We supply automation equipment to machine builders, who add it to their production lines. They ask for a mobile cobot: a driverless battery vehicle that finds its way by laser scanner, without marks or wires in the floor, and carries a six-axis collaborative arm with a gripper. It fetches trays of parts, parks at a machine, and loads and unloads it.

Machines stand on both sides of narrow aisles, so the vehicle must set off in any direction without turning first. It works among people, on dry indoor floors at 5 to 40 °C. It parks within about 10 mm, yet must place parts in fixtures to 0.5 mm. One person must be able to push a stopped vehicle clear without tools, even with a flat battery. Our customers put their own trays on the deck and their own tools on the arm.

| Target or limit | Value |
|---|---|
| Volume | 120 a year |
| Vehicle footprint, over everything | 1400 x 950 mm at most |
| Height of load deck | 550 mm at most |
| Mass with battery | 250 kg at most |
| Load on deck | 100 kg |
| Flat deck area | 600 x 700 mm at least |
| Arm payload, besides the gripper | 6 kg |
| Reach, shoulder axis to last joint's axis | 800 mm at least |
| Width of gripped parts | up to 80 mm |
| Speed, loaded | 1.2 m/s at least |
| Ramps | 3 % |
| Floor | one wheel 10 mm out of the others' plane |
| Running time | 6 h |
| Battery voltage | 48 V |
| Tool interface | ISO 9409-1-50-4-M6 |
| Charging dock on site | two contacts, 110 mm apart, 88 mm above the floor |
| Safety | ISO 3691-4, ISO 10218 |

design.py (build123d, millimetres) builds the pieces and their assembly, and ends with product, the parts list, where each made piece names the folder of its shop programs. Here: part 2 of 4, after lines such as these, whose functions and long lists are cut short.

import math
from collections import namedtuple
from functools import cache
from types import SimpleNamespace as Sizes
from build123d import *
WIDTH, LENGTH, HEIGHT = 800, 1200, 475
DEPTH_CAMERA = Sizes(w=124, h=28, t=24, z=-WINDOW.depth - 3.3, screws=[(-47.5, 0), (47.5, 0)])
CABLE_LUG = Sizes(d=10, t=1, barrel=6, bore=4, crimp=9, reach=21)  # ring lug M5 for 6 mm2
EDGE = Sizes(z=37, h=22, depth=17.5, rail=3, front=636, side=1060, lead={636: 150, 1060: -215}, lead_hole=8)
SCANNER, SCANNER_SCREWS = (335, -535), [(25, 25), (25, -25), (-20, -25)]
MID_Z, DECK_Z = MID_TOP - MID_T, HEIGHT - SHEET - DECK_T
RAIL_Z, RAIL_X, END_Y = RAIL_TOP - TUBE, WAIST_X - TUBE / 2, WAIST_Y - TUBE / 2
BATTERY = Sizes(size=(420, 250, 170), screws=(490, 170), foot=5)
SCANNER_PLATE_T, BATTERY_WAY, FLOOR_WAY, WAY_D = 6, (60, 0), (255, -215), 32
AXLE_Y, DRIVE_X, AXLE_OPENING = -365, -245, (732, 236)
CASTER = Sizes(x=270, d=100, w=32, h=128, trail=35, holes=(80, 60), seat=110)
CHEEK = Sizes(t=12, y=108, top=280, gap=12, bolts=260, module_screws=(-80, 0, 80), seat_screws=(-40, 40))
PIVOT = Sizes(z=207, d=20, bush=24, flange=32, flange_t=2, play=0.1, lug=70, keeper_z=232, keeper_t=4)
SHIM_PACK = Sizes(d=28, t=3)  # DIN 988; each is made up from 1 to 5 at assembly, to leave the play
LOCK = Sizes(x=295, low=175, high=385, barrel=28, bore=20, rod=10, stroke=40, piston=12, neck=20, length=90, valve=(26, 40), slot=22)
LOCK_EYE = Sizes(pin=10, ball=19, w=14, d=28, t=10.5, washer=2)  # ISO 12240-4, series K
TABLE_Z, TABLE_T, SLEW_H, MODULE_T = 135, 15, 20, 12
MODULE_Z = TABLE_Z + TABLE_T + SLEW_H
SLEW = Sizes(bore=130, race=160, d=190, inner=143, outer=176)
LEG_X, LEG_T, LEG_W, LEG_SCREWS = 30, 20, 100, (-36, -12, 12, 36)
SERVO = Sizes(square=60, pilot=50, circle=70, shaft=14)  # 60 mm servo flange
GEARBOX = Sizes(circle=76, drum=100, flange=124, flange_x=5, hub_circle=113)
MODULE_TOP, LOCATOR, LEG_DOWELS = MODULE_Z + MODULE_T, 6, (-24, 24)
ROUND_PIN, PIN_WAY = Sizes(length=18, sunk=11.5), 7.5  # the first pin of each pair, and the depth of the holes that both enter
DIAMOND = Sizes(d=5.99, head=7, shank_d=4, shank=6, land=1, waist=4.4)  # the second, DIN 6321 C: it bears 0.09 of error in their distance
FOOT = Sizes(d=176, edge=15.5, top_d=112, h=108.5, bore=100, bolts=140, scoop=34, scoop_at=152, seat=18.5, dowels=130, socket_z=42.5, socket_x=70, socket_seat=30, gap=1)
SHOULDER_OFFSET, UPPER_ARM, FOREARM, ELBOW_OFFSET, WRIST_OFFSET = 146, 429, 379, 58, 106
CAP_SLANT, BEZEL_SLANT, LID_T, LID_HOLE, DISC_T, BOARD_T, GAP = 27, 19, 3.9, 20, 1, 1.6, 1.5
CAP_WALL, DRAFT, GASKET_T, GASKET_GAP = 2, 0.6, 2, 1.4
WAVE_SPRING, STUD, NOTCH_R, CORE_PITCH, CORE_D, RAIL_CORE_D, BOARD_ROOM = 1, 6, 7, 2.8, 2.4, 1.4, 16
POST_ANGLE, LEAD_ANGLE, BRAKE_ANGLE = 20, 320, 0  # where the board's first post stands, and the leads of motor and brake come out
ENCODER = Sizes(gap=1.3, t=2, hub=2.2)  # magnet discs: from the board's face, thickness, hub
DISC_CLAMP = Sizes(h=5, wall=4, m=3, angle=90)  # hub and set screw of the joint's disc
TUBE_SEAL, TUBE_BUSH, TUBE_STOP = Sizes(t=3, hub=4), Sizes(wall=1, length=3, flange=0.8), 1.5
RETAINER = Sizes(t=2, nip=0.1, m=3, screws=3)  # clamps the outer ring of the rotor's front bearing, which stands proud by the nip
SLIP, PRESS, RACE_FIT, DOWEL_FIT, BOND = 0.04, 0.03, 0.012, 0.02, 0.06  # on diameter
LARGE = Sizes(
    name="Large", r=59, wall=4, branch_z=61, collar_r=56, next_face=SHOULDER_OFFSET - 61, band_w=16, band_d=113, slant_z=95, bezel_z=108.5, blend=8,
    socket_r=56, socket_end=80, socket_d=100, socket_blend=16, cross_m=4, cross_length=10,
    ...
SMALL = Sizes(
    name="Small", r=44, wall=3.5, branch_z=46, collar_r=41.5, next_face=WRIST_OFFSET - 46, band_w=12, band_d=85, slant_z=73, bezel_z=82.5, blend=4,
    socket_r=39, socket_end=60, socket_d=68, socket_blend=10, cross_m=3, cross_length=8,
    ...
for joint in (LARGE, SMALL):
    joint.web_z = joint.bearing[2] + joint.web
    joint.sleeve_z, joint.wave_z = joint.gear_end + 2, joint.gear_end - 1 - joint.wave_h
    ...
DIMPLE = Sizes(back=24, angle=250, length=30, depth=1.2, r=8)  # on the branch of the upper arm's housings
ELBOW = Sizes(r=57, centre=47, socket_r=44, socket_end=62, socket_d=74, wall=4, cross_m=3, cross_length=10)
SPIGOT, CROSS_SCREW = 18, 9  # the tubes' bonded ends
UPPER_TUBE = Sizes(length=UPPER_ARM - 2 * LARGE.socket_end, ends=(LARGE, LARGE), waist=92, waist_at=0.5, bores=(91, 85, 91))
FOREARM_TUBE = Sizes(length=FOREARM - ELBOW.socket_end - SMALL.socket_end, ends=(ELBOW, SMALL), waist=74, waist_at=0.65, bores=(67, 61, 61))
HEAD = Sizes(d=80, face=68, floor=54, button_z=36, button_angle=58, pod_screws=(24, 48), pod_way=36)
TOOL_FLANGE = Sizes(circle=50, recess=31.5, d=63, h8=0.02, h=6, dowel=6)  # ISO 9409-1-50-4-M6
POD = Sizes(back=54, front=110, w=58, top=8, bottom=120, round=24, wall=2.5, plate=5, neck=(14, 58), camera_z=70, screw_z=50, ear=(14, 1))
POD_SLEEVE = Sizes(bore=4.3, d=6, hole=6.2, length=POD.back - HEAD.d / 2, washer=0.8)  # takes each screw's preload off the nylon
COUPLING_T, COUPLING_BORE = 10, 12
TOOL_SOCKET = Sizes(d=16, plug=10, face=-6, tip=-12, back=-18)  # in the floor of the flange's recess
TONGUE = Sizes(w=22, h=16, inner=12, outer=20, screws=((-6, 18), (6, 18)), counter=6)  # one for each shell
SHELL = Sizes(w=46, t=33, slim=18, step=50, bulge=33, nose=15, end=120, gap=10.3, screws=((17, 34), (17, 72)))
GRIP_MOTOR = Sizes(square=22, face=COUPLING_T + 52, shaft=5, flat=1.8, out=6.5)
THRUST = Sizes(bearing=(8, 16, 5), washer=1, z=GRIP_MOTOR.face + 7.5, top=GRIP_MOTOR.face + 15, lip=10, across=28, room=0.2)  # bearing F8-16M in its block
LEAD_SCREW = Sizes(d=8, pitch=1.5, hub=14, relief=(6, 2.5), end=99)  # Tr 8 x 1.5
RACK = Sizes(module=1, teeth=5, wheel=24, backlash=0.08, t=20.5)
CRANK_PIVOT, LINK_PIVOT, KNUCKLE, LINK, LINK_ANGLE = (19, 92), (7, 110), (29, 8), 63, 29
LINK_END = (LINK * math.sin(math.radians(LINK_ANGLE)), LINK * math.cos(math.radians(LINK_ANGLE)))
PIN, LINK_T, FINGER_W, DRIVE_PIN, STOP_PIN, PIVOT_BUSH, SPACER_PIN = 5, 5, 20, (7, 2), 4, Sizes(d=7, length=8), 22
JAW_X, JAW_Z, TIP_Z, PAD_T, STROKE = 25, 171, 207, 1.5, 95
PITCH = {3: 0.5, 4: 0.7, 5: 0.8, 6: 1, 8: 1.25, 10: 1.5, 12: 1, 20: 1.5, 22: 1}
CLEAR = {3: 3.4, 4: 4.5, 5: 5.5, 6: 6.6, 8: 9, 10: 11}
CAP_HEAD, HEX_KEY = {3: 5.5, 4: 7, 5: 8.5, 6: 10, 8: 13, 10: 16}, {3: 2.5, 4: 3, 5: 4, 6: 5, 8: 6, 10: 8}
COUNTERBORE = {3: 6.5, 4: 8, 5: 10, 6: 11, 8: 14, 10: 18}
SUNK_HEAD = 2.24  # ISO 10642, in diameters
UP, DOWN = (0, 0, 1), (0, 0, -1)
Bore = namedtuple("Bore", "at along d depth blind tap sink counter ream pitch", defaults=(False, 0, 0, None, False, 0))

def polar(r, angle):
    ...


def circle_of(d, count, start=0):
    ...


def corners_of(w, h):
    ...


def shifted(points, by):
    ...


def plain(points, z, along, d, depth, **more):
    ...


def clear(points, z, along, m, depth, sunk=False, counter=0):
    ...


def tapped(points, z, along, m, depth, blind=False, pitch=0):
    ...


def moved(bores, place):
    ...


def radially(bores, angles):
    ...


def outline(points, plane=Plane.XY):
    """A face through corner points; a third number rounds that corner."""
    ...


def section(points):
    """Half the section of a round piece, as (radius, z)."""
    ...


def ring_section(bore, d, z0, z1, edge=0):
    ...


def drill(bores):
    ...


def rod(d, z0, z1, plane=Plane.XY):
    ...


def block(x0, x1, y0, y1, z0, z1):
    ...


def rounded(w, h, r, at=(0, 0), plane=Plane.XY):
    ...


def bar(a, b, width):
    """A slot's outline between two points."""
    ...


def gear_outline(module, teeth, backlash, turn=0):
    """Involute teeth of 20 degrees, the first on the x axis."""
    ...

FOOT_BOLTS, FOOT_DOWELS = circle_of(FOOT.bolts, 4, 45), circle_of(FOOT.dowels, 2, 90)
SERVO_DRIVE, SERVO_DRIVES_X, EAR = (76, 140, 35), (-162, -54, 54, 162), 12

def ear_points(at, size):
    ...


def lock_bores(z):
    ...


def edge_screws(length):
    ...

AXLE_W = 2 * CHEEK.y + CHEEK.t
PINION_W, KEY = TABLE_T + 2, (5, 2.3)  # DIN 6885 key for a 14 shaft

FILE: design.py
# ================================================================ axles
# A cheek lies flat, with y as its height in the vehicle. The rear axle rocks until a corner of its top meets the mid plate.
CHEEK_TOP, SEAT_TOP = MID_Z - CHEEK.gap, CASTER.h + MODULE_T
ROCK = math.degrees(math.asin((MID_Z - PIVOT.z) / math.hypot(CHEEK.top, CHEEK_TOP - PIVOT.z)) - math.atan2(CHEEK_TOP - PIVOT.z, CHEEK.top))
SEAT_SCREWS, LUG_Y = [(x, way * CHEEK.y) for x in CHEEK.seat_screws for way in (1, -1)], AXLE_W / 2 + PIVOT.flange_t + PIVOT.play + SHIM_PACK.t


def cheek_bores():
    edge = lambda row, at, z, way: [Bore((at + x, z, CHEEK.t / 2), (0, way, 0), 6, 15, True, 6) for x in row]
    return (plain([(0, PIVOT.z)], CHEEK.t, DOWN, PIVOT.bush, CHEEK.t, ream=True) + edge(CHEEK.module_screws, DRIVE_X, MODULE_TOP, 1) + edge(CHEEK.seat_screws, CASTER.x, SEAT_TOP, 1)
            + edge((-CHEEK.bolts, CHEEK.bolts), 0, CHEEK_TOP, -1) + lock_bores(LOCK.low))


def make_axle_cheek():
    a, b, c = DRIVE_X + min(CHEEK.module_screws) - 15, CASTER.x - CASTER.seat / 2, CASTER.x + CASTER.seat / 2
    with BuildPart() as cheek:
        extrude(outline([(a, MODULE_TOP), (b - 70, MODULE_TOP, 40), (b, SEAT_TOP), (c, SEAT_TOP), (c, MODULE_TOP, 20), (CHEEK.top, CHEEK_TOP), (-CHEEK.top, CHEEK_TOP), (a, MODULE_TOP + 25, 6)]), CHEEK.t, dir=UP)
        extrude(outline([(b - 15, MODULE_TOP + 25, 8), (b + 25, SEAT_TOP + 25, 8), (LOCK.x - 20, SEAT_TOP + 25, 8), (LOCK.x - 20, MODULE_TOP + 25, 8)]), CHEEK.t, dir=UP, mode=Mode.SUBTRACT)
        drill(cheek_bores())
    return cheek.part


def seat_bores():
    return clear(SEAT_SCREWS, 0, UP, 6, MODULE_T) + tapped(corners_of(*CASTER.holes), 0, UP, 8, MODULE_T)


def make_caster_seat():
    with BuildPart() as seat:
        extrude(rounded(CASTER.seat, AXLE_W, 6), MODULE_T)
        drill(seat_bores())
    return seat.part


SHAFT_LENGTH = 2 * (LUG_Y + CHEEK.t)


def pivot_bores():
    return tapped([(0, 0)], SHAFT_LENGTH, DOWN, 6, 14, True)


def make_pivot_shaft():
    return ring(0, PIVOT.d, 0, SHAFT_LENGTH, 1, pivot_bores())


KEEPER_SCREWS = [(0, PIVOT.z), (0, PIVOT.keeper_z)]


def make_shaft_keeper():
    """Screwed to the shaft's end and to the lug, it keeps the shaft from sliding and turning."""
    with BuildPart() as keeper:
        extrude(bar(*KEEPER_SCREWS, 16), PIVOT.keeper_t)
        drill(clear(KEEPER_SCREWS, PIVOT.keeper_t, DOWN, 6, PIVOT.keeper_t))
    return keeper.part


# ================================================================ arm joints
# A joint lies about z, from its output face toward its cap; its branch points to -x.
def branch_plane(j, distance):
    """Across the branch, facing outward. At next_face it is the output face of the joint that the branch holds."""
    return Plane((-distance, 0, j.branch_z), x_dir=(0, 0, 1), z_dir=(-1, 0, 0))


def slant(z, angle):
    return Plane((0, 0, z), x_dir=(0, 1, 0), z_dir=(math.sin(math.radians(angle)), 0, math.cos(math.radians(angle))))


def radial_angles(j):
    return [180 / j.radial + 360 * k / j.radial for k in range(j.radial)]


def collar_bores(j):
    """The dowel hole and the radial screws of a collar that holds an output flange."""
    r = j.seat_d / 2 - 0.3
    screw = Bore((r, 0, -j.radial_z), (-1, 0, 0), CLEAR[j.radial_m], r - j.spigot_d / 2 + 0.5, sink=SUNK_HEAD * j.radial_m + 0.04)
    return plain([(j.dowel_r, 0)], -j.spigot_h, DOWN, 3.1, 3.5, blind=True) + radially([screw], radial_angles(j))


def collar_cuts(j, plane=Plane.XY):
    """The band's seat and the flange's bore, with its lead-in."""
    a, b = j.spigot_d / 2, j.seat_d / 2
    profile = [(0, -j.spigot_h), (a, -j.spigot_h), (a, -GAP - 0.6), (a + 0.6, -GAP), (b, -GAP), (b, -j.band_w), (j.r + 4, -j.band_w), (j.r + 4, 5), (0, 5)]
    return [plane * Solid.revolve(section(profile).face(), 360, Axis.Z)]


def socket_cuts(s, plane):
    a = s.socket_d / 2
    return [plane * Solid.revolve(section([(0, -SPIGOT - 1), (a, -SPIGOT - 1), (a, -0.6), (a + 0.6, 0), (s.socket_r + 5, 0), (s.socket_r + 5, 5), (0, 5)]).face(), 360, Axis.Z)]


def socket_bores(s):
    screw = Bore((s.socket_r - 0.3, 0, -CROSS_SCREW), (-1, 0, 0), CLEAR[s.cross_m], s.socket_r - s.socket_d / 2, sink=SUNK_HEAD * s.cross_m + 0.04)
    return radially([screw], (90, 270))


def housing_end(j, socket):
    return j.socket_end if socket else j.next_face - GAP


def dimple():
    """A barrel, whose belly leaves a lens-shaped hollow."""
    half, end = 0.55 * DIMPLE.length, DIMPLE.r - 1.2 * DIMPLE.depth
    with BuildSketch(Plane.XZ, mode=Mode.PRIVATE) as profile:
        with BuildLine():
            Polyline((end, -half), (0, -half), (0, half), (end, half))
            ThreePointArc((end, -half), (DIMPLE.r, 0), (end, half))
        make_face()
    return Solid.revolve(profile.sketch.face(), 360, Axis.Z)


@cache
def housing_skin(name, socket):
    """Barrel and branch with their blend, longer than the finished housing at all three ends."""
    j = {"Large": LARGE, "Small": SMALL}[name]
    r, end = j.socket_r if socket else j.collar_r, housing_end(j, socket) + 20
    with BuildPart() as skin:
        add(rod(2 * j.r, -30, j.lid_z + 30))
        add(rod(2 * r, 0, end, branch_plane(j, 0)))
        fillet([e for e in skin.edges() if e.geom_type not in (GeomType.LINE, GeomType.CIRCLE)], j.socket_blend if socket else j.blend)
        if socket and j is LARGE:
            add(branch_plane(j, j.socket_end - DIMPLE.back).location * Pos(polar(r + DIMPLE.r - DIMPLE.depth, DIMPLE.angle)) * Rot(0, 0, DIMPLE.angle) * dimple(), mode=Mode.SUBTRACT)
    return skin.part


def housing_room(j, socket, stock=0, reach=25):
    """The cored room; with stock, what is left for machining its seats."""
    r, inner = (j.socket_r if socket else j.collar_r) - j.wall, j.r - j.wall
    seat, neck = (j.socket_d, j.socket_d - 8) if socket else (j.spigot_d, j.skirt_d)
    shoulder = j.socket_end - SPIGOT - 1 if socket else j.next_face - j.spigot_h
    end, a, w, floor = housing_end(j, socket) + reach, j.bearing[1] / 2 - stock, j.web_d / 2 - stock, j.web_z
    pad = [(w, floor + stock), (a + stock, floor + stock), (a + stock + 0.5, floor)] if stock else [(w, floor)]
    with BuildPart() as room:
        profile = [(0, 0), (r, 0), (r, shoulder - 6 - (r - neck / 2)), (neck / 2, shoulder - 6), (neck / 2, shoulder + stock), (seat / 2 - stock, shoulder + stock, stock), (seat / 2 - stock, end), (0, end)]
        add(branch_plane(j, 0) * Solid.revolve(section(profile).face(), 360, Axis.Z))
        add(rod(2 * inner - 1, -reach, floor + stock), mode=Mode.SUBTRACT)
        revolve(section([(0, -reach), (a, -reach), (a, j.bearing[2] - stock, stock), (w, j.bearing[2] - stock), *pad, (inner, floor, j.fillet), (inner, j.lid_z + reach), (0, j.lid_z + reach)]), Axis.Z)
    return room.part


def housing_bores(j, socket):
    web = clear(circle_of(j.outer_circle, j.screws), j.bearing[2], UP, j.outer_m, j.web)
    return web + (moved(socket_bores(j), branch_plane(j, j.socket_end).location) if socket else moved(collar_bores(j), branch_plane(j, j.next_face).location))


def housing(j, socket):
    a = j.bearing[1] / 2
    with BuildPart() as casting:
        add(housing_skin(j.name, socket))
        split(bisect_by=Plane.XY, keep=Keep.TOP)
        split(bisect_by=slant(j.slant_z, CAP_SLANT), keep=Keep.BOTTOM)
        split(bisect_by=branch_plane(j, housing_end(j, socket)), keep=Keep.BOTTOM)
        add(housing_room(j, socket), mode=Mode.SUBTRACT)
        revolve(section([(0, 0), (a + 0.6, 0), (a - 1, 1.6), (0, 1.6)]), Axis.Z, mode=Mode.SUBTRACT)
        add(socket_cuts(j, branch_plane(j, j.socket_end)) if socket else collar_cuts(j, branch_plane(j, j.next_face)), mode=Mode.SUBTRACT)
        drill(housing_bores(j, socket))
    return casting.part


def make_shoulder_housing():
    return housing(LARGE, False)


def make_arm_housing():
    return housing(LARGE, True)


def make_forearm_housing():
    return housing(SMALL, True)


def make_wrist_housing():
    return housing(SMALL, False)


def post_points(j):
    return circle_of(j.post_circle, 3, POST_ANGLE)


def plate_screws(j):
    return circle_of(j.plate_circle, 3, POST_ANGLE + 25)


def retainer_screws(j):
    """They lie sunk in the sleeve's nose, behind the wave generator."""
    return clear(circle_of(j.retainer.circle, RETAINER.screws, 45), j.nose_z, UP, RETAINER.m, j.retainer_z - j.nose_z, sunk=True)


def sleeve_bores(j):
    grip = j.outer_m + 0.4 + j.outer_length - j.sleeve_z
    return tapped(circle_of(j.outer_circle, j.screws), j.sleeve_z, UP, j.outer_m, round(grip + 1.5), True) + tapped(plate_screws(j), j.plate_z, DOWN, 3, 7, True) + retainer_screws(j)


def make_motor_sleeve(j):
    r, pilot, seal, stator, nose = j.sleeve_d / 2, (j.web_d - SLIP) / 2, j.seal[0] / 2, (j.stator[0] + BOND) / 2, j.nose_z
    race, floor, lip = (j.ball[1] - RACE_FIT) / 2, j.retainer_z - RETAINER.nip, nose + j.seal[1]
    with BuildPart() as sleeve:
        revolve(section([(seal + 0.3, nose), (pilot - 0.4, nose), (pilot, nose + 0.4), (pilot, j.sleeve_z), (r - 0.5, j.sleeve_z), (r, j.sleeve_z + 0.5), (r, j.plate_z - 0.5), (r - 0.5, j.plate_z),
                         (stator + 0.5, j.plate_z), (stator, j.plate_z - 0.5), (stator, j.stator_z), (stator - 2, j.stator_z), (stator - 2, floor), (race + 0.4, floor), (race, floor - 0.4),
                         (race, j.front_z), (seal - 0.5, j.front_z), (seal - 0.5, lip), (seal, lip), (seal, nose + 0.3)]), Axis.Z)
        drill(sleeve_bores(j))
    return sleeve.part


def retainer_bores(j):
    return tapped([b.at[:2] for b in retainer_screws(j)], RETAINER.t, DOWN, RETAINER.m, RETAINER.t)


def make_bearing_retainer(j):
    """With the ring on the shaft it makes the front bearing the fixed one, against the reducer's thrust in both ways."""
    with BuildPart() as retainer:
        with BuildSketch():
            Circle(j.retainer.d / 2)
            Circle(j.ball_lip / 2, mode=Mode.SUBTRACT)
        extrude(amount=RETAINER.t)
        drill(retainer_bores(j))
    return retainer.part


def rear_plate_bores(j):
    t = j.brake_z - j.plate_z
    return (clear(plate_screws(j), j.brake_z, DOWN, 3, t) + tapped(post_points(j), j.brake_z, DOWN, 3, t + 1.5) + tapped(circle_of(j.brake_circle, 3, POST_ANGLE), j.brake_z, DOWN, 3, t + 1.5)
            + plain([polar(j.lead_r, LEAD_ANGLE)], j.brake_z, DOWN, j.lead_hole, t + 1.5))


def make_rear_plate(j):
    """The rear bearing slides in it, against a wave spring."""
    r, pilot, race, face = j.sleeve_d / 2, (j.stator[0] + BOND - SLIP) / 2, (j.ball[1] + RACE_FIT) / 2, j.plate_z - 1.5
    lip, floor, nose = j.ball_lip / 2, j.rear_z + j.ball[2] + WAVE_SPRING, j.rear_z - 0.5
    hub = [(race + 4, nose), (race + 4, face)] if j.nest else []
    with BuildPart() as plate:
        revolve(section([(race + 0.4, nose), *hub, (pilot - 0.4, face), (pilot, face + 0.4), (pilot, j.plate_z), (r, j.plate_z), (r, j.brake_z - 0.5), (r - 0.5, j.brake_z), (lip, j.brake_z),
                         (lip, floor), (race, floor), (race, nose + 0.4)]), Axis.Z)
        drill(rear_plate_bores(j))
    return plate.part


def rotor_seat(j):
    return j.ball[0] + 2.5


def shaft_seats(j):
    """The ground seats, from the wave generator's to the brake hub's: diameter, start, end."""
    race, hub, wave, rear = j.ball[0] + RACE_FIT, j.ball[0] - 1 + PRESS, j.gear_end - 1, j.rear_z + j.ball[2] + 0.5
    return [(hub, j.wave_z, wave), (race, wave, j.retainer_z), (race, j.rear_z, rear), (hub, rear + 1, j.board_z - ENCODER.gap - ENCODER.t)]


def make_rotor_shaft(j, stock=0):
    (hub, front, wave), (race, _, floor), (_, _, rear), (_, _, tail) = shaft_seats(j)
    bore, seat, end, middle = j.shaft_bore / 2, race / 2 + stock, hub / 2 + stock, (rotor_seat(j) - BOND) / 2
    groove = [(seat, j.clip_z), (j.clip.groove / 2, j.clip_z), (j.clip.groove / 2, j.clip_z + j.clip.w), (seat, j.clip_z + j.clip.w)]  # DIN 471
    with BuildPart() as shaft:
        revolve(section([(bore, front), (end - 0.4, front), (end, front + 0.4), (end, wave), (seat - 0.2, wave), (seat, wave + 0.6), *groove, (seat, floor), (middle, floor), (middle, j.rotor_z - 2), (middle + 1, j.rotor_z - 2),
                         (middle + 1, j.rotor_z), (middle, j.rotor_z), (middle, j.rear_z - 0.3), (middle - 0.3, j.rear_z), (seat, j.rear_z), (seat, rear), (end, rear + 1), (end, tail - 0.4), (end - 0.4, tail), (bore, tail)]), Axis.Z)
    return shaft.part


def flange_bores(j):
    r = j.spigot_d / 2
    screw = Bore((r, 0, -j.radial_z), (-1, 0, 0), j.radial_m, j.radial_length + 1.5 + r - j.seat_d / 2, True, j.radial_m)  # blind, as it lies outside the O-ring
    return (clear(circle_of(j.inner_circle, j.inner_screws), -j.floor, UP, j.inner_m, j.floor) + plain([(j.dowel_r, 0)], -j.spigot_h, UP, 3 - DOWEL_FIT, 5, blind=True, ream=True)
            + radially([screw], radial_angles(j)))


def o_ring_seat(j):
    """The groove's middle and its root diameter."""
    return -j.spigot_h + 1.5 + 0.7 * j.cord, j.spigot_d - 1.6 * j.cord


def make_output_flange(j):
    r, hub, bore, top, low = (j.spigot_d - SLIP) / 2, (j.bearing[0] - 0.02) / 2, (j.tube_d + BOND) / 2, j.bearing[2] + 4, -j.spigot_h
    (z, root), half, face, way, stop = o_ring_seat(j), 0.7 * j.cord, j.race / 2 - 1.5, j.tube_d / 2 - 1, TUBE_STOP - j.floor
    with BuildPart() as flange:
        revolve(section([(bore, stop), (way, stop), (way, 0.5 - j.floor), (way + 0.5, -j.floor), (j.rim_d / 2, -j.floor), (j.rim_d / 2, low), (r - 0.6, low), (r, low + 0.6), (r, z - half), (root / 2, z - half), (root / 2, z + half), (r, z + half), (r, -GAP),
                         (face, -GAP), (face, 0), (hub, 0), (hub, top - 0.6), (hub - 0.6, top), (bore + 0.5, top), (bore, top - 0.5)]), Axis.Z)
        drill(flange_bores(j))
    return flange.part


def make_cable_tube(j):
    return ring(j.tube_d - 2, j.tube_d, TUBE_STOP - j.floor, j.tube_end)


def board_sockets(j):
    """All on top, under the cap, and clear of the encoder's disc. The two power sockets lie along chords: a place, and the angle that it faces."""
    rim, chord = j.board_d / 2, j.board_d / 2 - 14
    along_chord = lambda angle, way, by: (shifted([polar(chord, angle)], polar(by, angle + way))[0], angle + way)
    return Sizes(tube=along_chord(POST_ANGLE + 60, 90, -12), branch=along_chord(228, -90, 0.75 * rim - 31), motor=(polar(rim - 3.7 * j.lead_d - 0.8, LEAD_ANGLE), LEAD_ANGLE),
                 tube_data=polar(rim - 6, 117), branch_data=(17 - rim, 6), brake=polar(rim - 6, BRAKE_ANGLE), button=polar(19, 18), tool=polar(20.5, 127))


def make_joint_board(j):
    with BuildPart() as board:
        with BuildSketch():
            Circle(j.board_d / 2)
            Circle(j.board_hole / 2, mode=Mode.SUBTRACT)
            with Locations((-j.board_d / 2, 0)):
                Circle(NOTCH_R, mode=Mode.SUBTRACT)
            with Locations(*post_points(j)):
                Circle(1.6, mode=Mode.SUBTRACT)
        extrude(amount=BOARD_T)
    return board.part


def taper(j, r, way=1):
    """A cone that has radius r at the middle of the bezel's upper edge, and narrows by the draft toward the lid, or away from it."""
    lean = way * 100 * math.tan(math.radians(DRAFT))
    return Solid.make_cone(r + lean, r - lean, 200, Plane.XY.offset(j.bezel_z - 100))


def between(outer, inner, low, high):
    return (outer - inner).split(low, Keep.TOP).split(high, Keep.BOTTOM)


def bezel_bore(j):
    return taper(j, j.r - j.wall - 2.8)


def make_bezel(j):
    low, high, inside = slant(j.slant_z, CAP_SLANT), slant(j.bezel_z, BEZEL_SLANT), taper(j, j.r - CAP_WALL - 1.7, -1)
    with BuildPart() as bezel:
        add(between(taper(j, j.r + 0.3), inside, low, high))
        add(between(taper(j, j.r - 1), bezel_bore(j), low, low.offset(1.8)))
        add(between(taper(j, j.r - j.wall - 0.8, -1), bezel_bore(j), low.offset(-2.5), low))
        add(between(taper(j, j.r - CAP_WALL - 0.3), inside, high, high.offset(1.5)))
    return bezel.part


def make_cap(j):
    with BuildPart() as cap:
        add(between(taper(j, j.r), taper(j, j.r - CAP_WALL), slant(j.bezel_z, BEZEL_SLANT), Plane.XY.offset(j.lid_z - GASKET_GAP)))
    return cap.part


def make_lid_gasket(j):
    return ring(2 * (j.r - CAP_WALL - 0.4), 2 * j.r - 0.6, 0, GASKET_T)


def lid_bores(j):
    return clear(post_points(j), LID_T - DISC_T, DOWN, 3, LID_T - DISC_T, sunk=True)


def make_lid(j):
    r, seat, pilot, nose = j.r - 0.2, j.r - 5.5, j.r - CAP_WALL - 0.45, -GASKET_GAP - 1.3
    with BuildPart() as lid:
        revolve(section([(LID_HOLE / 2, 0), (pilot - 2, 0), (pilot - 2, nose), (pilot - 0.4, nose), (pilot, nose + 0.4), (pilot, 0),
                         (r, 0), (r, 1.4), (r - 2.5, LID_T), (seat, LID_T), (seat, LID_T - DISC_T), (LID_HOLE / 2, LID_T - DISC_T)]), Axis.Z)
        drill(lid_bores(j))
    return lid.part


def make_lid_disc(j):
    return ring(0, 2 * j.r - 12, 0, DISC_T)


def band_bore(j):
    """The band is stretched onto its seat."""
    return j.seat_d - 2.5


def make_band(j):
    a, b, top = band_bore(j) / 2, j.band_d / 2, -0.5
    with BuildPart() as band:
        revolve(section([(a, -j.band_w), (b, -j.band_w, 0.8), (b, top, 0.8), (a, top)]), Axis.Z)
    return band.part


# ================================================================ arm links
# Foot, elbow and tool head lie about z under the output face of the joint that they hold.
BASE_SOCKET = Pos(-FOOT.socket_x, 0, FOOT.socket_z - FOOT.h) * Rot(0, -90, 0)


def foot_bores():
    return (clear(FOOT_BOLTS, FOOT.seat - FOOT.h, DOWN, 8, FOOT.seat) + plain(FOOT_DOWELS, -FOOT.h, UP, LOCATOR + 0.05, PIN_WAY, blind=True)
            + moved(tapped([(0, 0)], 0, DOWN, 20, FOOT.socket_x - FOOT.bore / 2 + 1.5), BASE_SOCKET) + collar_bores(LARGE))


def make_foot():
    j, r, low = LARGE, FOOT.d / 2, -FOOT.h
    with BuildPart() as foot:
        revolve(section([(FOOT.bore / 2, low), (r - 1, low), (r, low + 1), (r, low + FOOT.edge), (FOOT.top_d / 2, -j.band_w), (FOOT.top_d / 2, -GAP), (j.skirt_d / 2, -GAP),
                         (j.skirt_d / 2, -j.spigot_h - 8), (FOOT.bore / 2, -j.spigot_h - 17)]), Axis.Z)
        add(collar_cuts(j), mode=Mode.SUBTRACT)
        with BuildSketch(Plane.XY.offset(low + FOOT.seat)):
            with PolarLocations(FOOT.scoop_at / 2 + 10, 4, 45):
                SlotCenterToCenter(20, FOOT.scoop)
        extrude(amount=FOOT.h, mode=Mode.SUBTRACT)
        add(BASE_SOCKET * rod(FOOT.socket_seat, 0, 20), mode=Mode.SUBTRACT)
        drill(foot_bores())
    return foot.part


ELBOW_SOCKET = Plane((-ELBOW.socket_end, 0, -ELBOW_OFFSET), x_dir=(0, 0, 1), z_dir=(-1, 0, 0))


def dome(r, top):
    """A barrel about z that ends in the elbow's half ball."""
    with BuildSketch(Plane.XZ, mode=Mode.PRIVATE) as half:
        with BuildLine():
            Polyline((r, -ELBOW.centre), (r, top), (0, top), (0, -ELBOW.centre - r))
            RadiusArc((r, -ELBOW.centre), (0, -ELBOW.centre - r), r)
        make_face()
    return Solid.revolve(half.sketch.face(), 360, Axis.Z)


@cache
def elbow_skin():
    with BuildPart() as skin:
        add(dome(ELBOW.r, 20))
        add(rod(2 * ELBOW.socket_r, -ELBOW.socket_end, 20, ELBOW_SOCKET))
    return skin.part


def elbow_room(stock=0, reach=25):
    j, r = LARGE, ELBOW.r - ELBOW.wall
    neck, seat, shoulder = j.skirt_d / 2, j.spigot_d / 2 - stock, stock - j.spigot_h
    bore, way, stop = ELBOW.socket_d / 2, FOREARM_TUBE.bores[0] / 2, stock - SPIGOT - 1
    with BuildPart() as room:
        add(dome(r, -j.spigot_h - 6 - (r - neck)))
        revolve(section([(0, -40), (r, -40), (r, -j.spigot_h - 6 - (r - neck)), (neck, -j.spigot_h - 6), (neck, shoulder), (seat, shoulder, stock), (seat, reach), (0, reach)]), Axis.Z)
        add(ELBOW_SOCKET * Solid.revolve(section([(0, -ELBOW.socket_end), (way, -ELBOW.socket_end), (way, stop), (bore - stock, stop), (bore - stock, reach), (0, reach)]).face(), 360, Axis.Z))
    return room.part


def elbow_bores():
    return collar_bores(LARGE) + moved(socket_bores(ELBOW), ELBOW_SOCKET.location)


def make_elbow():
    with BuildPart() as elbow:
        add(elbow_skin())
        split(bisect_by=Plane.XY.offset(-GAP), keep=Keep.BOTTOM)
        split(bisect_by=ELBOW_SOCKET, keep=Keep.BOTTOM)
        add(elbow_room(), mode=Mode.SUBTRACT)
        add(collar_cuts(LARGE) + socket_cuts(ELBOW, ELBOW_SOCKET), mode=Mode.SUBTRACT)
        drill(elbow_bores())
    return elbow.part


def tube_bores(t):
    ends = zip(t.ends, (-CROSS_SCREW, t.length + CROSS_SCREW), t.bores[::2])
    return radially([Bore((s.socket_d / 2, 0, z), (-1, 0, 0), s.cross_m, (s.socket_d - bore) / 2 + 0.3, tap=s.cross_m) for s, z, bore in ends], (90, 270))


def tube_profile(t):
    (first, last), (a, m, b), z = t.ends, (d / 2 for d in t.bores), t.length * t.waist_at
    p, q, end = (first.socket_d - BOND) / 2, (last.socket_d - BOND) / 2, t.length + SPIGOT
    with BuildSketch(Plane.XZ, mode=Mode.PRIVATE) as half:
        with BuildLine():
            Polyline((last.socket_r, t.length), (q, t.length), (q, end - 0.8), (q - 0.8, end), (b, end), (b, t.length - 10), (m, z), (a, 10), (a, -SPIGOT), (p - 0.8, -SPIGOT), (p, 0.8 - SPIGOT), (p, 0), (first.socket_r, 0))
            TangentArc((t.waist / 2, z), (first.socket_r, 0), tangent=(0, -1))
            TangentArc((t.waist / 2, z), (last.socket_r, t.length), tangent=(0, 1))
        make_face()
    return half.sketch


def link_tube(t):
    with BuildPart() as link:
        revolve(tube_profile(t), Axis.Z)
        drill(tube_bores(t))
    return link.part


def make_upper_tube():
    return link_tube(UPPER_TUBE)


def make_forearm_tube():
    return link_tube(FOREARM_TUBE)


def head_bores():
    r, wall = HEAD.d / 2, (HEAD.d - SMALL.skirt_d) / 2 + 0.3
    side = lambda z, d, **more: Bore((r, 0, -z), (-1, 0, 0), d, wall, **more)
    return (tapped(circle_of(TOOL_FLANGE.circle, 4, 45), -HEAD.face, UP, 6, 10, True) + plain([(TOOL_FLANGE.circle / 2, 0)], -HEAD.face, UP, TOOL_FLANGE.dowel + DOWEL_FIT, PIN_WAY, blind=True, ream=True)
            + [side(z, 4, tap=4) for z in HEAD.pod_screws] + [side(HEAD.pod_way, 8)] + radially([side(HEAD.button_z, 12, tap=12)._replace(depth=wall + 0.5)], [HEAD.button_angle]) + collar_bores(SMALL))

def make_tool_head():
    j, r, low, recess = SMALL, HEAD.d / 2, -HEAD.face, TOOL_FLANGE.recess / 2
    register, back = (TOOL_FLANGE.d - TOOL_FLANGE.h8) / 2, low + TOOL_FLANGE.h
    with BuildPart() as head:
        revolve(section([(recess + 0.5, low), (register - 0.5, low), (register, low + 0.5), (register, back), (r - 1.5, back), (r, back + 1.5), (r, -GAP), (j.skirt_d / 2, -GAP), (j.skirt_d / 2, -HEAD.floor + 2),
                         (TOOL_SOCKET.d / 2, -HEAD.floor + 2), (TOOL_SOCKET.d / 2, low + 6), (recess, low + 6), (recess, low + 0.5)]), Axis.Z)
        add(collar_cuts(j), mode=Mode.SUBTRACT)
        drill(head_bores())
    return head.part


def pod_body(wall):
    """The camera pod, or with a wall the room inside it: round at the front and on top."""
    x0, x1, y, r = POD.back, POD.front - wall, POD.w / 2 - wall, POD.round - wall
    with BuildPart() as pod:
        extrude(outline([(x0, -y), (x1, -y, r), (x1, y, r), (x0, y)], Plane.XY.offset(wall - POD.bottom)), POD.bottom - POD.top - 2 * wall, dir=UP)
        fillet([e for e in pod.edges().group_by(Axis.Z)[-1] if e.center().X > x0 + 1], r - 4)
    return pod.part


CAMERA_SCREWS, CAMERA_X = [(y, -POD.camera_z) for y in (-10, 10)], POD.back + 12


def make_camera_bracket():
    x, y = POD.back - POD.plate, POD.w / 2 - POD.wall - 0.3
    back = Plane.YZ.offset(POD.back)
    with BuildPart() as bracket:
        extrude(pod_body(0).faces().sort_by(Axis.X)[0], POD.plate, dir=(-1, 0, 0))
        extrude(rounded(46, POD.neck[1] - POD.neck[0], 10, (0, -sum(POD.neck) / 2), back), POD.back - 25, dir=(-1, 0, 0))
        add(rod(HEAD.d, -HEAD.face, 0), mode=Mode.SUBTRACT)
        add(block(POD.back, CAMERA_X, -15, 15, -POD.camera_z - 12, -POD.camera_z + 12))
        add([block(POD.back, POD.back + 12, a, a + 10, -POD.screw_z - 5, -POD.screw_z + 5) for a in (-y, y - 10)])
        drill([Bore((POD.back, 0, -z), (-1, 0, 0), POD_SLEEVE.hole, 15) for z in HEAD.pod_screws] + [Bore((POD.back, 0, -HEAD.pod_way), (-1, 0, 0), 8, 15)]
              + [Bore((x, a, z), (1, 0, 0), CLEAR[3], CAMERA_X - x, counter=(COUNTERBORE[3], 5)) for a, z in CAMERA_SCREWS]
              + [Bore((POD.back + 6, way * y, -POD.screw_z), (0, -way, 0), 2.3, 10) for way in (1, -1)])
    return bracket.part


LENS_X = CAMERA_X + 14.5


def make_camera_cover():
    (reach, proud), (high, low) = POD.ear, POD.neck
    with BuildPart() as cover:
        add(pod_body(0))
        extrude(outline([(POD.back, -high), (POD.back + reach, -high - 10, 8), (POD.back + reach, -low, 5), (POD.back, -low)], Plane.XZ), POD.w / 2 + proud, both=True)
        add(pod_body(POD.wall), mode=Mode.SUBTRACT)
        drill(plain([(LENS_X, 0)], -POD.bottom, UP, 36, POD.wall) + [Bore((POD.back + 6, way * (POD.w / 2 + proud), -POD.screw_z), (0, -way, 0), 3.2, POD.wall + proud) for way in (1, -1)])
    return cover.part


# ================================================================ gripper
# The coupling lies about the tool's axis z. Shell, cranks, links and fingertips lie flat: x across the fingers, y along the tool.
def coupling_bores():
    return (clear(circle_of(TOOL_FLANGE.circle, 4, 45), COUPLING_T, DOWN, 6, COUPLING_T, counter=7) + plain([(0, TOOL_FLANGE.circle / 2)], COUPLING_T, DOWN, DIAMOND.shank_d - DOWEL_FIT, COUPLING_T, ream=True)
            + radially([Bore((x, TONGUE.outer, z), (0, -1, 0), 4, TONGUE.outer - TONGUE.inner, tap=4) for x, z in TONGUE.screws], (0, 180)))


def coupling_profile():
    r, pilot, bore = TOOL_FLANGE.d / 2, (TOOL_FLANGE.recess - SLIP) / 2, COUPLING_BORE / 2
    return section([(bore, -5), (pilot - 0.5, -5), (pilot, -4.5), (pilot, 0), (r, 0), (r, COUPLING_T - 0.5), (r - 0.5, COUPLING_T), (bore, COUPLING_T)])


def make_coupling():
    with BuildPart() as coupling:
        revolve(coupling_profile(), Axis.Z)
        with BuildSketch(Plane.XY.offset(COUPLING_T)):
            with GridLocations(1, TONGUE.inner + TONGUE.outer, 1, 2):
                Rectangle(TONGUE.w, TONGUE.outer - TONGUE.inner)
        extrude(amount=TONGUE.h)
        drill(coupling_bores())
    return coupling.part


def shell_outline():
    w, z = SHELL.w / 2, CRANK_PIVOT[1]
    half = [(w, COUPLING_T, 3), (w, z - 18, 6), (SHELL.bulge, z - 7, 6), (SHELL.bulge, z + 7, 6), (SHELL.nose, z + 17, 6), (SHELL.nose, SHELL.end, 5)]
    return outline([*half, *((-x, y, r) for x, y, r in reversed(half))])


def shell_pockets():
    """The motor's pocket, the bearing block's with relieved corners, the tongue's, the rack's way, and the open room for the fingers: face and depth."""
    half, start, end, reach, room = GRIP_MOTOR.square / 2 + 0.05, GRIP_MOTOR.face - 0.1, THRUST.top + THRUST.room, COUPLING_T + TONGUE.h + 3.5, CRANK_PIVOT[1] - 14
    with BuildSketch(mode=Mode.PRIVATE) as seat:
        add(outline([(-half, start), (half, start), (half, end), (-half, end)]))
        with Locations(*shifted(corners_of(2 * half - 4, end - start - 4), (0, (start + end) / 2))):
            Circle(3.2)
    return [(rounded(2 * half, start + 6, 3.2, (0, start / 2 + 3)), half), (seat.sketch, THRUST.across / 2 + 0.05), (rounded(2 * half, reach, 3.2, (0, reach / 2)), TONGUE.outer),
            (rounded(2 * half, 20, 3.2, (0, room)), SHELL.gap), (rounded(2 * SHELL.bulge + 20, 54, 3.2, (0, room + 27)), SHELL.gap)]


def shell_thickness(y):
    return SHELL.t if y < SHELL.step else SHELL.slim


SHELL_SEAT = 10  # under the screws' heads


SHELL_PIVOTS = [(way * x, y) for x, y in (CRANK_PIVOT, LINK_PIVOT) for way in (1, -1)]
# The rack lies with a tooth gap at the cranks' pivots. It travels from closed, where the pads meet, to open, where it meets the stop pin.
WHEEL_R, RACK_PITCH = RACK.module * RACK.wheel / 2, math.pi * RACK.module
RACK_X, RACK_TOP = CRANK_PIVOT[0] - WHEEL_R, CRANK_PIVOT[1] + 2 * RACK_PITCH
RACK_LOW = RACK_TOP - RACK.teeth * RACK_PITCH
RACK_TRAVEL = [WHEEL_R * (math.asin((LINK_END[0] + x - JAW_X) / LINK) - math.radians(LINK_ANGLE)) for x in (0, STROKE / 2)]
OPEN_STOP = (0, round(RACK_TOP + RACK_TRAVEL[1] + STOP_PIN / 2, 1))


def shell_bores():
    wall = SHELL.slim - SHELL.gap
    screws = [b for x, y in SHELL.screws for b in clear([(x, y)], shell_thickness(y), DOWN, 4, shell_thickness(y), counter=shell_thickness(y) - SHELL_SEAT)]
    return (plain(SHELL_PIVOTS, SHELL.gap, UP, PIVOT_BUSH.d, wall, ream=True) + tapped([(-x, y) for x, y in SHELL.screws], 0, UP, 4, 11.5, True) + screws
            + clear(TONGUE.screws, SHELL.t, DOWN, 4, SHELL.t - TONGUE.outer, counter=TONGUE.counter) + plain([OPEN_STOP], SHELL.gap, UP, STOP_PIN + 0.05, 4.5, blind=True))


def make_gripper_shell():
    rise = SHELL.t - SHELL.slim
    with BuildPart() as shell:
        extrude(shell_outline(), SHELL.t, dir=UP)
        extrude(outline([(SHELL.step, SHELL.t), (SHELL.step + rise, SHELL.slim), (SHELL.end, SHELL.slim), (SHELL.end, SHELL.t)], Plane.YZ), SHELL.bulge + 1, both=True, mode=Mode.SUBTRACT)
        for face, depth in shell_pockets():
            extrude(face, depth, dir=UP, mode=Mode.SUBTRACT)
        drill(shell_bores())
    return shell.part


def flatted(play, z0, z1):
    """The gripper motor's shaft, or with play its hole."""
    return rod(GRIP_MOTOR.shaft + play, z0, z1).split(Plane.YZ.offset(GRIP_MOTOR.flat + play / 2), Keep.BOTTOM)


def block_outline():
    return rounded(GRIP_MOTOR.square, THRUST.across, 1)


def make_bearing_block():
    seat, floor = THRUST.bearing[1] + SLIP, THRUST.z + THRUST.bearing[2]
    with BuildPart() as holder:
        extrude(Pos(0, 0, GRIP_MOTOR.face) * block_outline(), THRUST.top - GRIP_MOTOR.face)
        add([rod(seat, GRIP_MOTOR.face, floor), rod(THRUST.lip, floor, THRUST.top)], mode=Mode.SUBTRACT)
        chamfer(holder.edges().filter_by(GeomType.CIRCLE).group_by(Axis.Z)[0].sort_by(SortBy.RADIUS)[-1], 0.3)
    return holder.part


SCREW_FOOT, THREAD_START, SHAFT_END = GRIP_MOTOR.face + THRUST.washer + 0.1, THRUST.top + 0.3, GRIP_MOTOR.face + GRIP_MOTOR.out
SCREW_PILOT = Bore((0, 0, SCREW_FOOT), UP, 2 * GRIP_MOTOR.flat, 8.5, True)


def screw_profile():
    """Gripping pulls its hub against the thrust bearing, so that the motor takes no thrust."""
    r, hub, root, relief, end = LEAD_SCREW.d / 2, LEAD_SCREW.hub / 2, LEAD_SCREW.relief[0] / 2, THREAD_START - LEAD_SCREW.relief[1], LEAD_SCREW.end
    return section([(0, SCREW_FOOT), (hub, SCREW_FOOT), (hub, THRUST.z), (r, THRUST.z), (r, relief), (root, relief), (root, THREAD_START), (r, THREAD_START), (r, end - 0.9), (r - 0.9, end), (0, end)])


def make_lead_screw():
    with BuildPart() as screw:
        revolve(screw_profile(), Axis.Z)
        drill([SCREW_PILOT])
        add(flatted(0.04, SCREW_FOOT, SHAFT_END + 0.4), mode=Mode.SUBTRACT)
    return screw.part


NUT_THREAD = Bore((0, RACK_TOP, 0), (0, -1, 0), LEAD_SCREW.d, RACK_TOP - RACK_LOW, tap=LEAD_SCREW.d, pitch=LEAD_SCREW.pitch)


def make_rack_nut():
    """The lead screw's nut, with a rack on each side; the shells keep it from turning."""
    tip, root = RACK_X + RACK.module, RACK_X - 1.25 * RACK.module
    half = lambda x: RACK_PITCH / 4 - RACK.backlash / 2 - (x - RACK_X) * math.tan(math.radians(20))
    flanks = [(x, RACK_LOW + (k + 0.5) * RACK_PITCH + way * half(x)) for k in range(RACK.teeth) for x, way in ((root, -1), (tip, -1), (tip, 1), (root, 1))]
    side = [(root, RACK_LOW), *flanks, (root, RACK_TOP)]
    with BuildPart() as nut:
        extrude(outline([*side, *((-x, y) for x, y in reversed(side))]), RACK.t / 2, both=True)
        drill([NUT_THREAD])
    return nut.part


def wheel_bores():
    return plain([(0, 0)], LINK_T, DOWN, PIN - DOWEL_FIT, 2 * LINK_T, ream=True) + plain([DRIVE_PIN], LINK_T, DOWN, 3 - DOWEL_FIT, 2 * LINK_T, ream=True)


def make_crank_wheel():
    with BuildPart() as wheel:
        extrude(gear_outline(RACK.module, RACK.wheel, RACK.backlash), LINK_T, both=True)
        drill(wheel_bores())
    return wheel.part


SPACER_PINS = [KNUCKLE, tuple(Vector(KNUCKLE) + (Vector(LINK_END) - Vector(KNUCKLE)).normalized() * SPACER_PIN)[:2]]


def crank_bores():
    return plain([(0, 0), LINK_END, *SPACER_PINS], LINK_T, DOWN, PIN - DOWEL_FIT, LINK_T, ream=True) + plain([DRIVE_PIN], LINK_T, DOWN, 3 - DOWEL_FIT, LINK_T, ream=True)


def make_crank():
    # Knuckle and outer link are one plate, so the fingers pinch in parallel and don't wrap round a part
    with BuildPart() as crank:
        with BuildSketch():
            add([bar((0, 0), KNUCKLE, 11), bar(KNUCKLE, LINK_END, 11)])
            Circle(10.3)
            with Locations(KNUCKLE, LINK_END):
                Circle(6)
        extrude(amount=LINK_T)
        drill(crank_bores())
    return crank.part


def spacer_bores():
    """The knuckle's pin locates the spacer; the second pin only keeps it from turning, and has room."""
    return plain(SPACER_PINS[:1], LINK_T, DOWN, PIN + 0.05, 2 * LINK_T, ream=True) + plain(SPACER_PINS[1:], LINK_T, DOWN, PIN + 0.3, 2 * LINK_T)


def make_crank_spacer():
    with BuildPart() as spacer:
        extrude(bar(*SPACER_PINS, 11), LINK_T, both=True)
        drill(spacer_bores())
    return spacer.part


def link_bores():
    return plain([(0, 0), LINK_END], LINK_T, DOWN, PIN - DOWEL_FIT, LINK_T, ream=True)


def make_finger_link():
    with BuildPart() as link:
        extrude(bar((0, 0), LINK_END, 10), LINK_T)
        drill(link_bores())
    return link.part


FINGER_PINS, BLADE = shifted([CRANK_PIVOT, LINK_PIVOT], LINK_END), 2 * LINK_T - 0.4


def fingertip_outline():
    x = JAW_X + PAD_T
    return outline([(x, TIP_Z), (x, 160, 4), (46, 138, 5), (59, 146, 5), (40.5, JAW_Z + 2, 8), (x + 8, TIP_Z, 3)])


def fingertip_bores():
    return plain(FINGER_PINS, BLADE / 2, DOWN, PIVOT_BUSH.d, BLADE, ream=True)


def make_fingertip():
    with BuildPart() as tip:
        extrude(fingertip_outline(), FINGER_W / 2, both=True)
        add([block(0, 70, 130, JAW_Z, z, z + FINGER_W) for z in (BLADE / 2, -BLADE / 2 - FINGER_W)], mode=Mode.SUBTRACT)
        drill(fingertip_bores())
    return tip.part


def make_finger_pad():
    with BuildPart() as pad:
        extrude(rounded(FINGER_W, TIP_Z - JAW_Z, 1), PAD_T)
    return pad.part


# ================================================================ bought parts, to their outer sizes
def ring(bore, d, z0, z1, edge=0, bores=()):
    return turned(ring_section(bore, d, z0, z1, edge), bores)


def turned(profile, bores=()):
    with BuildPart() as part:
        revolve(profile, Axis.Z)
        if bores:
            drill(bores)
    return part.part


def boxed(solids, bores=(), less=()):
    with BuildPart() as part:
        add(list(solids))
        if less:
            add(list(less), mode=Mode.SUBTRACT)
        if bores:
            drill(bores)
    return part.part


def hexagon(across, z0, z1):
    return Solid.extrude(outline(circle_of(across / math.cos(math.pi / 6), 6), Plane.XY.offset(z0)).face(), (0, 0, z1 - z0))


def square(w, h, r, z0, z1, at=(0, 0)):
    return Solid.extrude(rounded(w, h, r, at, Plane.XY.offset(z0)).face(), (0, 0, z1 - z0))


def make_screw(standard, m, length):
    r, tip = m / 2, 0.12 * m
    head, top, key = {
        "ISO4762": ([(r, 0), (CAP_HEAD[m] / 2, 0), (CAP_HEAD[m] / 2, 0.9 * m), (0.45 * CAP_HEAD[m], m)], m, HEX_KEY[m]),
        "ISO7380": ([(r, 0), (0.95 * m, 0), (0.95 * m, 0.08 * m), (0.85 * m, 0.24 * m), (0.4 * m, 0.55 * m)], 0.55 * m, 0.62 * m),
        "ISO10642": ([(r, r - SUNK_HEAD * r), (SUNK_HEAD * r, 0)], 0, 0.62 * m)}[standard]
    with BuildPart() as screw:
        revolve(section([(0, -length), (r - tip, -length), (r, tip - length), *head, (0, top)]), Axis.Z)
        add(hexagon(key, top - 0.42 * m, top), mode=Mode.SUBTRACT)
    return screw.part


def make_tapping_screw(d, length):
    return turned(section([(0, -length), (0.1 * d, -length), (d / 2, 0.8 * d - length), (d / 2, 0), (0.95 * d, 0), (0.95 * d, 0.45 * d), (0.62 * d, 0.83 * d), (0, 0.83 * d)]))


def make_set_screw(m, length):
    return boxed([turned(section([(0, -length), (0.38 * m, -length), (m / 2, 0.12 * m - length), (m / 2, 0), (0, 0)]))], less=[hexagon(m / 2, -0.4 * m, 0)])


def make_diamond_pin():
    """Its head stands on z = 0, and bears only on its two lands, across x."""
    d, r, shank, land, waist = DIAMOND, DIAMOND.d / 2, DIAMOND.shank_d / 2, DIAMOND.land / 2, DIAMOND.waist / 2
    with BuildPart() as pin:
        revolve(section([(0, 0), (r, 0), (r, d.head - 1), (r - 0.5, d.head), (0, d.head)]), Axis.Z)
        extrude(outline([(waist, -land), (waist, land), (land, r), (-land, r), (-waist, land), (-waist, -land), (-land, -r), (land, -r)]), d.head, dir=UP, mode=Mode.INTERSECT)
        revolve(section([(0, -d.shank), (shank - 0.4, -d.shank), (shank, 0.4 - d.shank), (shank, 0), (0, 0)]), Axis.Z)
    return pin.part


def make_cable_lug():
    """Lies under z = 0, with its barrel along x."""
    c = CABLE_LUG
    axis = Plane.YZ.shift_origin((0, 0, -c.barrel / 2))
    return boxed([rod(c.d, -c.t, 0), block(0, c.crimp + 1, -2, 2, -c.t, 0), rod(c.barrel, c.crimp, c.reach, axis)], less=[rod(5.3, -c.t, 0), rod(c.bore, c.crimp, c.reach, axis)])


# The lock cylinder lies flat like a cheek, along y from its lower eye; the piston stands at half stroke. Its oil ways are left out
LOCK_AXIS, LOCK_SPAN = Plane((0, 0, 0), x_dir=(1, 0, 0), z_dir=(0, 1, 0)), LOCK.high - LOCK.low
BARREL_TOP = LOCK_SPAN - LOCK.neck
PISTON_Y = BARREL_TOP - LOCK.length / 2


def lock_eye(y):
    return rod(LOCK_EYE.d, -LOCK_EYE.t / 2, LOCK_EYE.t / 2, Plane((0, y, 0)))


def ball_seat(y):
    return Pos(0, y) * Solid.make_sphere((LOCK_EYE.ball + SLIP) / 2)


def make_lock_ball():
    with BuildPart() as ball:
        Sphere(LOCK_EYE.ball / 2)
        Box(LOCK_EYE.ball + 1, LOCK_EYE.ball + 1, LOCK_EYE.w, mode=Mode.INTERSECT)
        Hole(LOCK_EYE.pin / 2 + 0.01)
    return ball.part


def make_lock_barrel():
    """The valve's coil stands out toward the rear."""
    foot, room, (coil, reach) = BARREL_TOP - LOCK.length, (LOCK.stroke + LOCK.piston) / 2, LOCK.valve
    return boxed([rod(LOCK.barrel, foot, BARREL_TOP, LOCK_AXIS), rod(LOCK.rod, BARREL_TOP, LOCK_SPAN, LOCK_AXIS), lock_eye(LOCK_SPAN), rod(coil, 0, LOCK.barrel / 2 + reach, Plane((0, PISTON_Y, 0)))],
                 less=[rod(LOCK.bore + SLIP, PISTON_Y - room, PISTON_Y + room, LOCK_AXIS), rod(LOCK.rod + SLIP, foot, PISTON_Y, LOCK_AXIS), ball_seat(LOCK_SPAN)])


def make_lock_rod():
    return boxed([lock_eye(0), rod(LOCK.rod, 0, PISTON_Y, LOCK_AXIS), rod(LOCK.bore, PISTON_Y - LOCK.piston / 2, PISTON_Y + LOCK.piston / 2, LOCK_AXIS)], less=[ball_seat(0)])


def make_o_ring(j):
    with BuildPart() as seal:
        Torus((o_ring_seat(j)[1] + j.cord) / 2, j.cord / 2)
    return seal.part


def make_panel_switch(head, length):
    """A 22 mm panel switch: its head stands on z = 0."""
    return turned(section([(0, -length), (9.5, -length), (9.5, -14), (11, -14), (11, 0), *head, (0, head[-1][1])]))


def make_unit(size):
    w, d, h = size
    return boxed([square(w, d, 3, 0, h), square(w + 2 * EAR, d, 2, 0, 2), block(6 - w / 2, w / 2 - 6, -5, 5, h, h + 8)], clear(ear_points((0, 0), size), 2, DOWN, 4, 2))


def make_safety_edge(length):
    h = EDGE.h / 2
    with BuildPart() as edge:
        extrude(outline([(-h, 0), (h, 0), (h, EDGE.depth, h - 1), (-h, EDGE.depth, h - 1)], Plane.YZ), length / 2, both=True)
        drill(edge_bores(length))
    return edge.part


def edge_bores(length):
    # The rubber peels off its rail to bare the screws; the two are drawn as one, with holes
    return clear([(x, 0) for x, _ in edge_screws(length)], EDGE.depth, DOWN, 4, EDGE.depth, counter=EDGE.depth - EDGE.rail)


SCANNER_TOP = RAIL_Z - SCANNER_PLATE_T
SCANNER_BORES = tapped(SCANNER_SCREWS, SCANNER_TOP, DOWN, 5, 10, True)
SLEW_INNER_BORES = tapped(circle_of(SLEW.inner, 8, 22.5), SLEW_H, DOWN, 6, 11, True)
SLEW_OUTER_BORES = tapped(circle_of(SLEW.outer, 8, 22.5), 0, UP, 6, 12, True)
STEER_BORES = tapped(circle_of(SERVO.circle, 4, 45), 0, UP, 5, 10, True)
STEER_SHAFT = MODULE_Z + MODULE_T - TABLE_Z + 1
STEER_END_BORES = tapped([(0, 0)], 0.3 - STEER_SHAFT, UP, 5, 12, True)
GEARBOX_BORES = tapped(circle_of(GEARBOX.circle, 4), LEG_X, DOWN, 6, 11, True)
DRUM_BORES = tapped(circle_of(GEARBOX.hub_circle, 8), GEARBOX.flange_x, UP, 5, 8)
CAMERA_BORES = [Bore((CAMERA_X, y, z), (1, 0, 0), 3, 5, True, 3) for y, z in CAMERA_SCREWS]
DEPTH_CAMERA_BORES = tapped(DEPTH_CAMERA.screws, -DEPTH_CAMERA.t, UP, 4, 6, True)
MOTOR_X = LEG_X + LEG_T


def make_steering_motor():
    s = SERVO.square
    return boxed([square(s, s, 4, 0, 20), rod(s, 20, 66), square(s, s, 8, 66, 165), rod(SERVO.pilot, -4, 0), block(-12, 12, -8, 8, 165, 175)], STEER_BORES, [rod(20.2, -4, 20)])


def make_steering_shaft():
    low = 0.3 - STEER_SHAFT
    return boxed([rod(20, PINION_W - STEER_SHAFT, 19.9), rod(SERVO.shaft, low, 0), block(0, SERVO.shaft / 2 + 2, -KEY[0] / 2 + 0.01, KEY[0] / 2 - 0.01, low + 1, low + 14)], STEER_END_BORES, [])


def make_traction_motor():
    """The lever on its tail frees the brake in the workshop; in use, the key switch does. It points up, clear of the floor plate when the axle rocks."""
    s, z = SERVO.square, MOTOR_X
    reliefs = [rod(11, z + 7, z + 130, Plane((x, y, 0))) for x, y in circle_of(SERVO.circle, 4, 45)]
    return boxed([square(s, s, 3, z, z + 7), square(s, s, 14, z + 7, z + 125), rod(SERVO.pilot, z - 3, z), block(-9, 9, s / 2, s / 2 + 14, z + 45, z + 75), block(-5, 5, 0, s / 2 + 6, z + 125, z + 128)],
                 clear(circle_of(SERVO.circle, 4, 45), z + 7, DOWN, 5, 7), [rod(SERVO.shaft + 0.1, z - 3, z + 20), rod(33, z + 19.9, z + 65.1), *reliefs])


def make_traction_shaft():
    """The rotor, and its shaft with a DIN 6885 key."""
    return boxed([rod(SERVO.shaft, MOTOR_X - 30, MOTOR_X + 20), rod(32, MOTOR_X + 20, MOTOR_X + 65), block(0, SERVO.shaft / 2 + 2, -KEY[0] / 2, KEY[0] / 2, MOTOR_X - 29, MOTOR_X - 9)])


def make_gearbox_sun():
    return boxed([rod(24, -17.9, 42), rod(32, -17.9, -15.1)], less=[rod(SERVO.shaft + 0.02, 19, 42), block(0, SERVO.shaft / 2 + KEY[1], -KEY[0] / 2 - 0.01, KEY[0] / 2 + 0.01, 19, 42)])


def make_caster_fork():
    w, z = CASTER.w / 2 + 1, CASTER.h - 14
    cheek = outline([(-30, z - 6), (30, z - 6), (CASTER.trail + 14, CASTER.d / 2 - 12, 8), (CASTER.trail - 14, CASTER.d / 2 - 12, 8)], Plane.YZ).face()
    axle = rod(12, -w - 6, w + 6, Plane((0, CASTER.trail, CASTER.d / 2), z_dir=(1, 0, 0)))
    return boxed([rod(74, z - 6, z), rod(30, z, z + 9), axle, *(Solid.extrude(cheek.moved(Pos(x, 0, 0)), (3, 0, 0)) for x in (w, -w - 3))])


def make_caster_plate():
    z = CASTER.h
    return boxed([square(102, 84, 8, z - 4, z), rod(72, z - 13.9, z - 4)], clear(corners_of(*CASTER.holes), z, DOWN, 8, 4), [rod(30.2, z - 14, z - 4.9)])


def make_battery():
    w, d, h = BATTERY.size
    return boxed([square(w, d, 6, 0, h), square(BATTERY.screws[0] + 24, d - 30, 5, 0, BATTERY.foot), square(50, 30, 3, h, h + 12, BATTERY_WAY)], clear(corners_of(*BATTERY.screws), BATTERY.foot, DOWN, 5, BATTERY.foot))


def flexspline_bores(j):
    return tapped(circle_of(j.inner_circle, j.inner_screws), j.bearing[2], UP, j.inner_m, j.boss_h)


def make_flexspline(j):
    z, r, a, b = j.bearing[2], j.cup_d / 2, j.bearing[0] / 2, j.boss_d / 2
    return turned(section([(a, z), (b, z), (b, z + 1), (r, z + 1), (r, j.gear_end - 0.3), (r - 0.6, j.gear_end - 0.3), (r - 0.6, z + 1.8), (b, z + 1.8), (b, z + j.boss_h), (a, z + j.boss_h)]), flexspline_bores(j))


def make_wave_generator(j):
    """Its hub reaches forward, to hold the seal on the cable tube."""
    a, r, nose, top = (j.ball[0] - 1) / 2, (j.cup_d - 1.3) / 2, j.wave_z - TUBE_SEAL.hub, j.gear_end - 1
    return turned(section([(a + 0.3, nose), (a + 3, nose), (a + 3, j.wave_z), (r, j.wave_z), (r, top), (a + 0.3, top), (a, top - 0.3), (a, nose + 0.3)]))


def make_motor_encoder(j):
    """The magnet's face looks at the board; its back lies on the shaft's tail."""
    a, opening, face = (j.ball[0] - 1 + BOND) / 2, j.tube_d / 2 + 1, j.board_z - ENCODER.gap
    back, end = face - ENCODER.t, face - ENCODER.t - ENCODER.hub
    return turned(section([(j.disc_d / 2, face), (j.disc_d / 2, back), (a + 2, back), (a + 2, end), (a, end), (a, back), (opening, back), (opening, face)]))


def disc_clamp_bores(j):
    c = DISC_CLAMP
    return radially([Bore((j.tube_d / 2 + c.wall, 0, j.tube_end - c.h / 2), (-1, 0, 0), c.m, c.wall + 0.3, tap=c.m)], [c.angle])


def make_joint_encoder(j):
    a, hub, face = (j.tube_d + DOWEL_FIT) / 2, j.tube_d / 2 + DISC_CLAMP.wall, j.board_top + ENCODER.gap
    back = face + ENCODER.t
    return turned(section([(a + 0.3, face), (j.disc_d / 2, face), (j.disc_d / 2, back), (hub, back), (hub, j.tube_end), (a, j.tube_end), (a, face + 0.3)]), disc_clamp_bores(j))


def make_shaft_ring(j):
    c = j.clip
    return boxed([ring(c.groove, c.groove + 2 * c.wall, j.clip_z, j.front_z)], less=[block(0, c.groove, -c.wall / 2, c.wall / 2, j.clip_z, j.front_z)])


def make_tube_bush(j):
    a, r, top = j.tube_d / 2 + 0.04, j.tube_d / 2 + TUBE_BUSH.wall, TUBE_BUSH.flange
    return turned(section([(a, top - TUBE_BUSH.length), (r, top - TUBE_BUSH.length), (r, 0), (r + 1, 0), (r + 1, top), (a + 0.3, top), (a, top - 0.3)]))


def make_circular_spline(j):
    r, pilot, a, z = j.bearing[1] / 2 - 0.5, j.web_d / 2, j.cup_d / 2 + 0.2, j.gear_end - j.wave_h - 2
    profile = [(a + 1, j.web_z - 3), (pilot - 0.01, j.web_z - 3), (pilot - 0.01, j.web_z), (r, j.web_z), (r, j.sleeve_z), (pilot, j.sleeve_z), (pilot, j.gear_end), (a, j.gear_end), (a, z), (a + 1, z)]
    return turned(section(profile), clear(circle_of(j.outer_circle, j.screws), j.web_z, UP, j.outer_m, j.sleeve_z - j.web_z))


def standoff_bores(length):
    return tapped([(0, 0)], length, DOWN, 3, 8, True)


def make_standoff(length):
    return boxed([hexagon(5.5, 0, length), rod(3, -STUD, 0)], standoff_bores(length))


def ball_track(r, width, play):
    # The balls are drawn as a bead on the inner ring, which runs in the outer ring's groove
    return [(r, 0.35 * width - play), (r + 0.16 * width, 0.4 * width - play), (r + 0.16 * width, 0.6 * width + play), (r, 0.65 * width + play)]


def make_inner_ring(bore, d, width):
    a, b = bore / 2, d / 2
    return turned(section([(a + 0.25, 0), (b, 0), *ball_track(b, width, 0), (b, width), (a + 0.25, width), (a, width - 0.25), (a, 0.25)]))


def make_outer_ring(bore, d, width):
    a, b = bore / 2, d / 2
    return turned(section([(a, 0), *ball_track(a, width, 0.1), (a, width), (b - 0.3, width), (b, width - 0.3), (b, 0.3), (b - 0.3, 0)]))


# ================================================================ assembly
STEEL, SHEET_STEEL, CASE_STEEL, ALUMINIUM, CASTING = "mild steel S235", "steel DC01", "case-hardening steel 16MnCr5", "aluminium 6061-T6", "aluminium A356"
BLUE, FRAME_GREY, ARM_GREY, SILVER, BLACK = "#2f74cf paint", "#3a3d42 paint", "#4b4c4f paint", "#b9bbc0 paint", "black plastic"
HERE, TWINS = Location(), (Location(), Rot(0, 0, 180))
AXLES, CARRIERS = [twin * Pos(0, AXLE_Y) for twin in TWINS], ("frame", "rear axle")
FRONT, RIGHT, REAR, LEFT = (Rot(0, 0, 90 * k) * Pos(0, -(WIDTH if k % 2 else LENGTH) / 2) for k in range(4))
INWARD, OUTWARD, DIAGONAL = (0, 1, 0), (0, -1, 0), (math.sqrt(0.5), math.sqrt(0.5), 0)
SCREW_NAMES = {"ISO4762": "Cap screw", "ISO7380": "Button screw", "ISO10642": "Sunk screw"}
pieces, shapes, placed, bodies, joins, order = {}, {}, {}, {"frame": []}, [], []
joints, couples, stops, loops, drives, cables, bench = ([] for _ in range(7))


def point(place, p=(0, 0, 0)):
    return [round(v, 4) for v in (place * Pos(p)).position]


def heading(place, v=UP):
    return [round(c, 6) for c in (place * Pos(v)).position - place.position]


def along(x, z_dir, x_dir, z=0, y=0):
    return Plane((x, y, z), x_dir=x_dir, z_dir=z_dir).location


def made(name, shape, material, finish, **more):
    shapes[name], pieces[name] = shape, dict(folder=name.lower().replace(" ", "_"), material=material, finish=finish, **more)


def bought(name, shape, what, finish="zinc steel", grams=None, material=None, bores=(), male=(), **more):
    threads = [{"male": False, "d": b.tap, "pitch": b.pitch or PITCH[b.tap], "from": list(b.at), "to": list(Vector(b.at) + Vector(b.along) * b.depth)} for b in bores]
    threads += [{"male": True, "d": d, "pitch": fine[0] if fine else PITCH[d], "from": [0, 0, a], "to": [0, 0, b]} for d, a, b, *fine in male]
    shapes[name], pieces[name] = shape, {k: v for k, v in dict(bought=what, finish=finish, grams=grams, material=material, threads=threads, **more).items() if v}
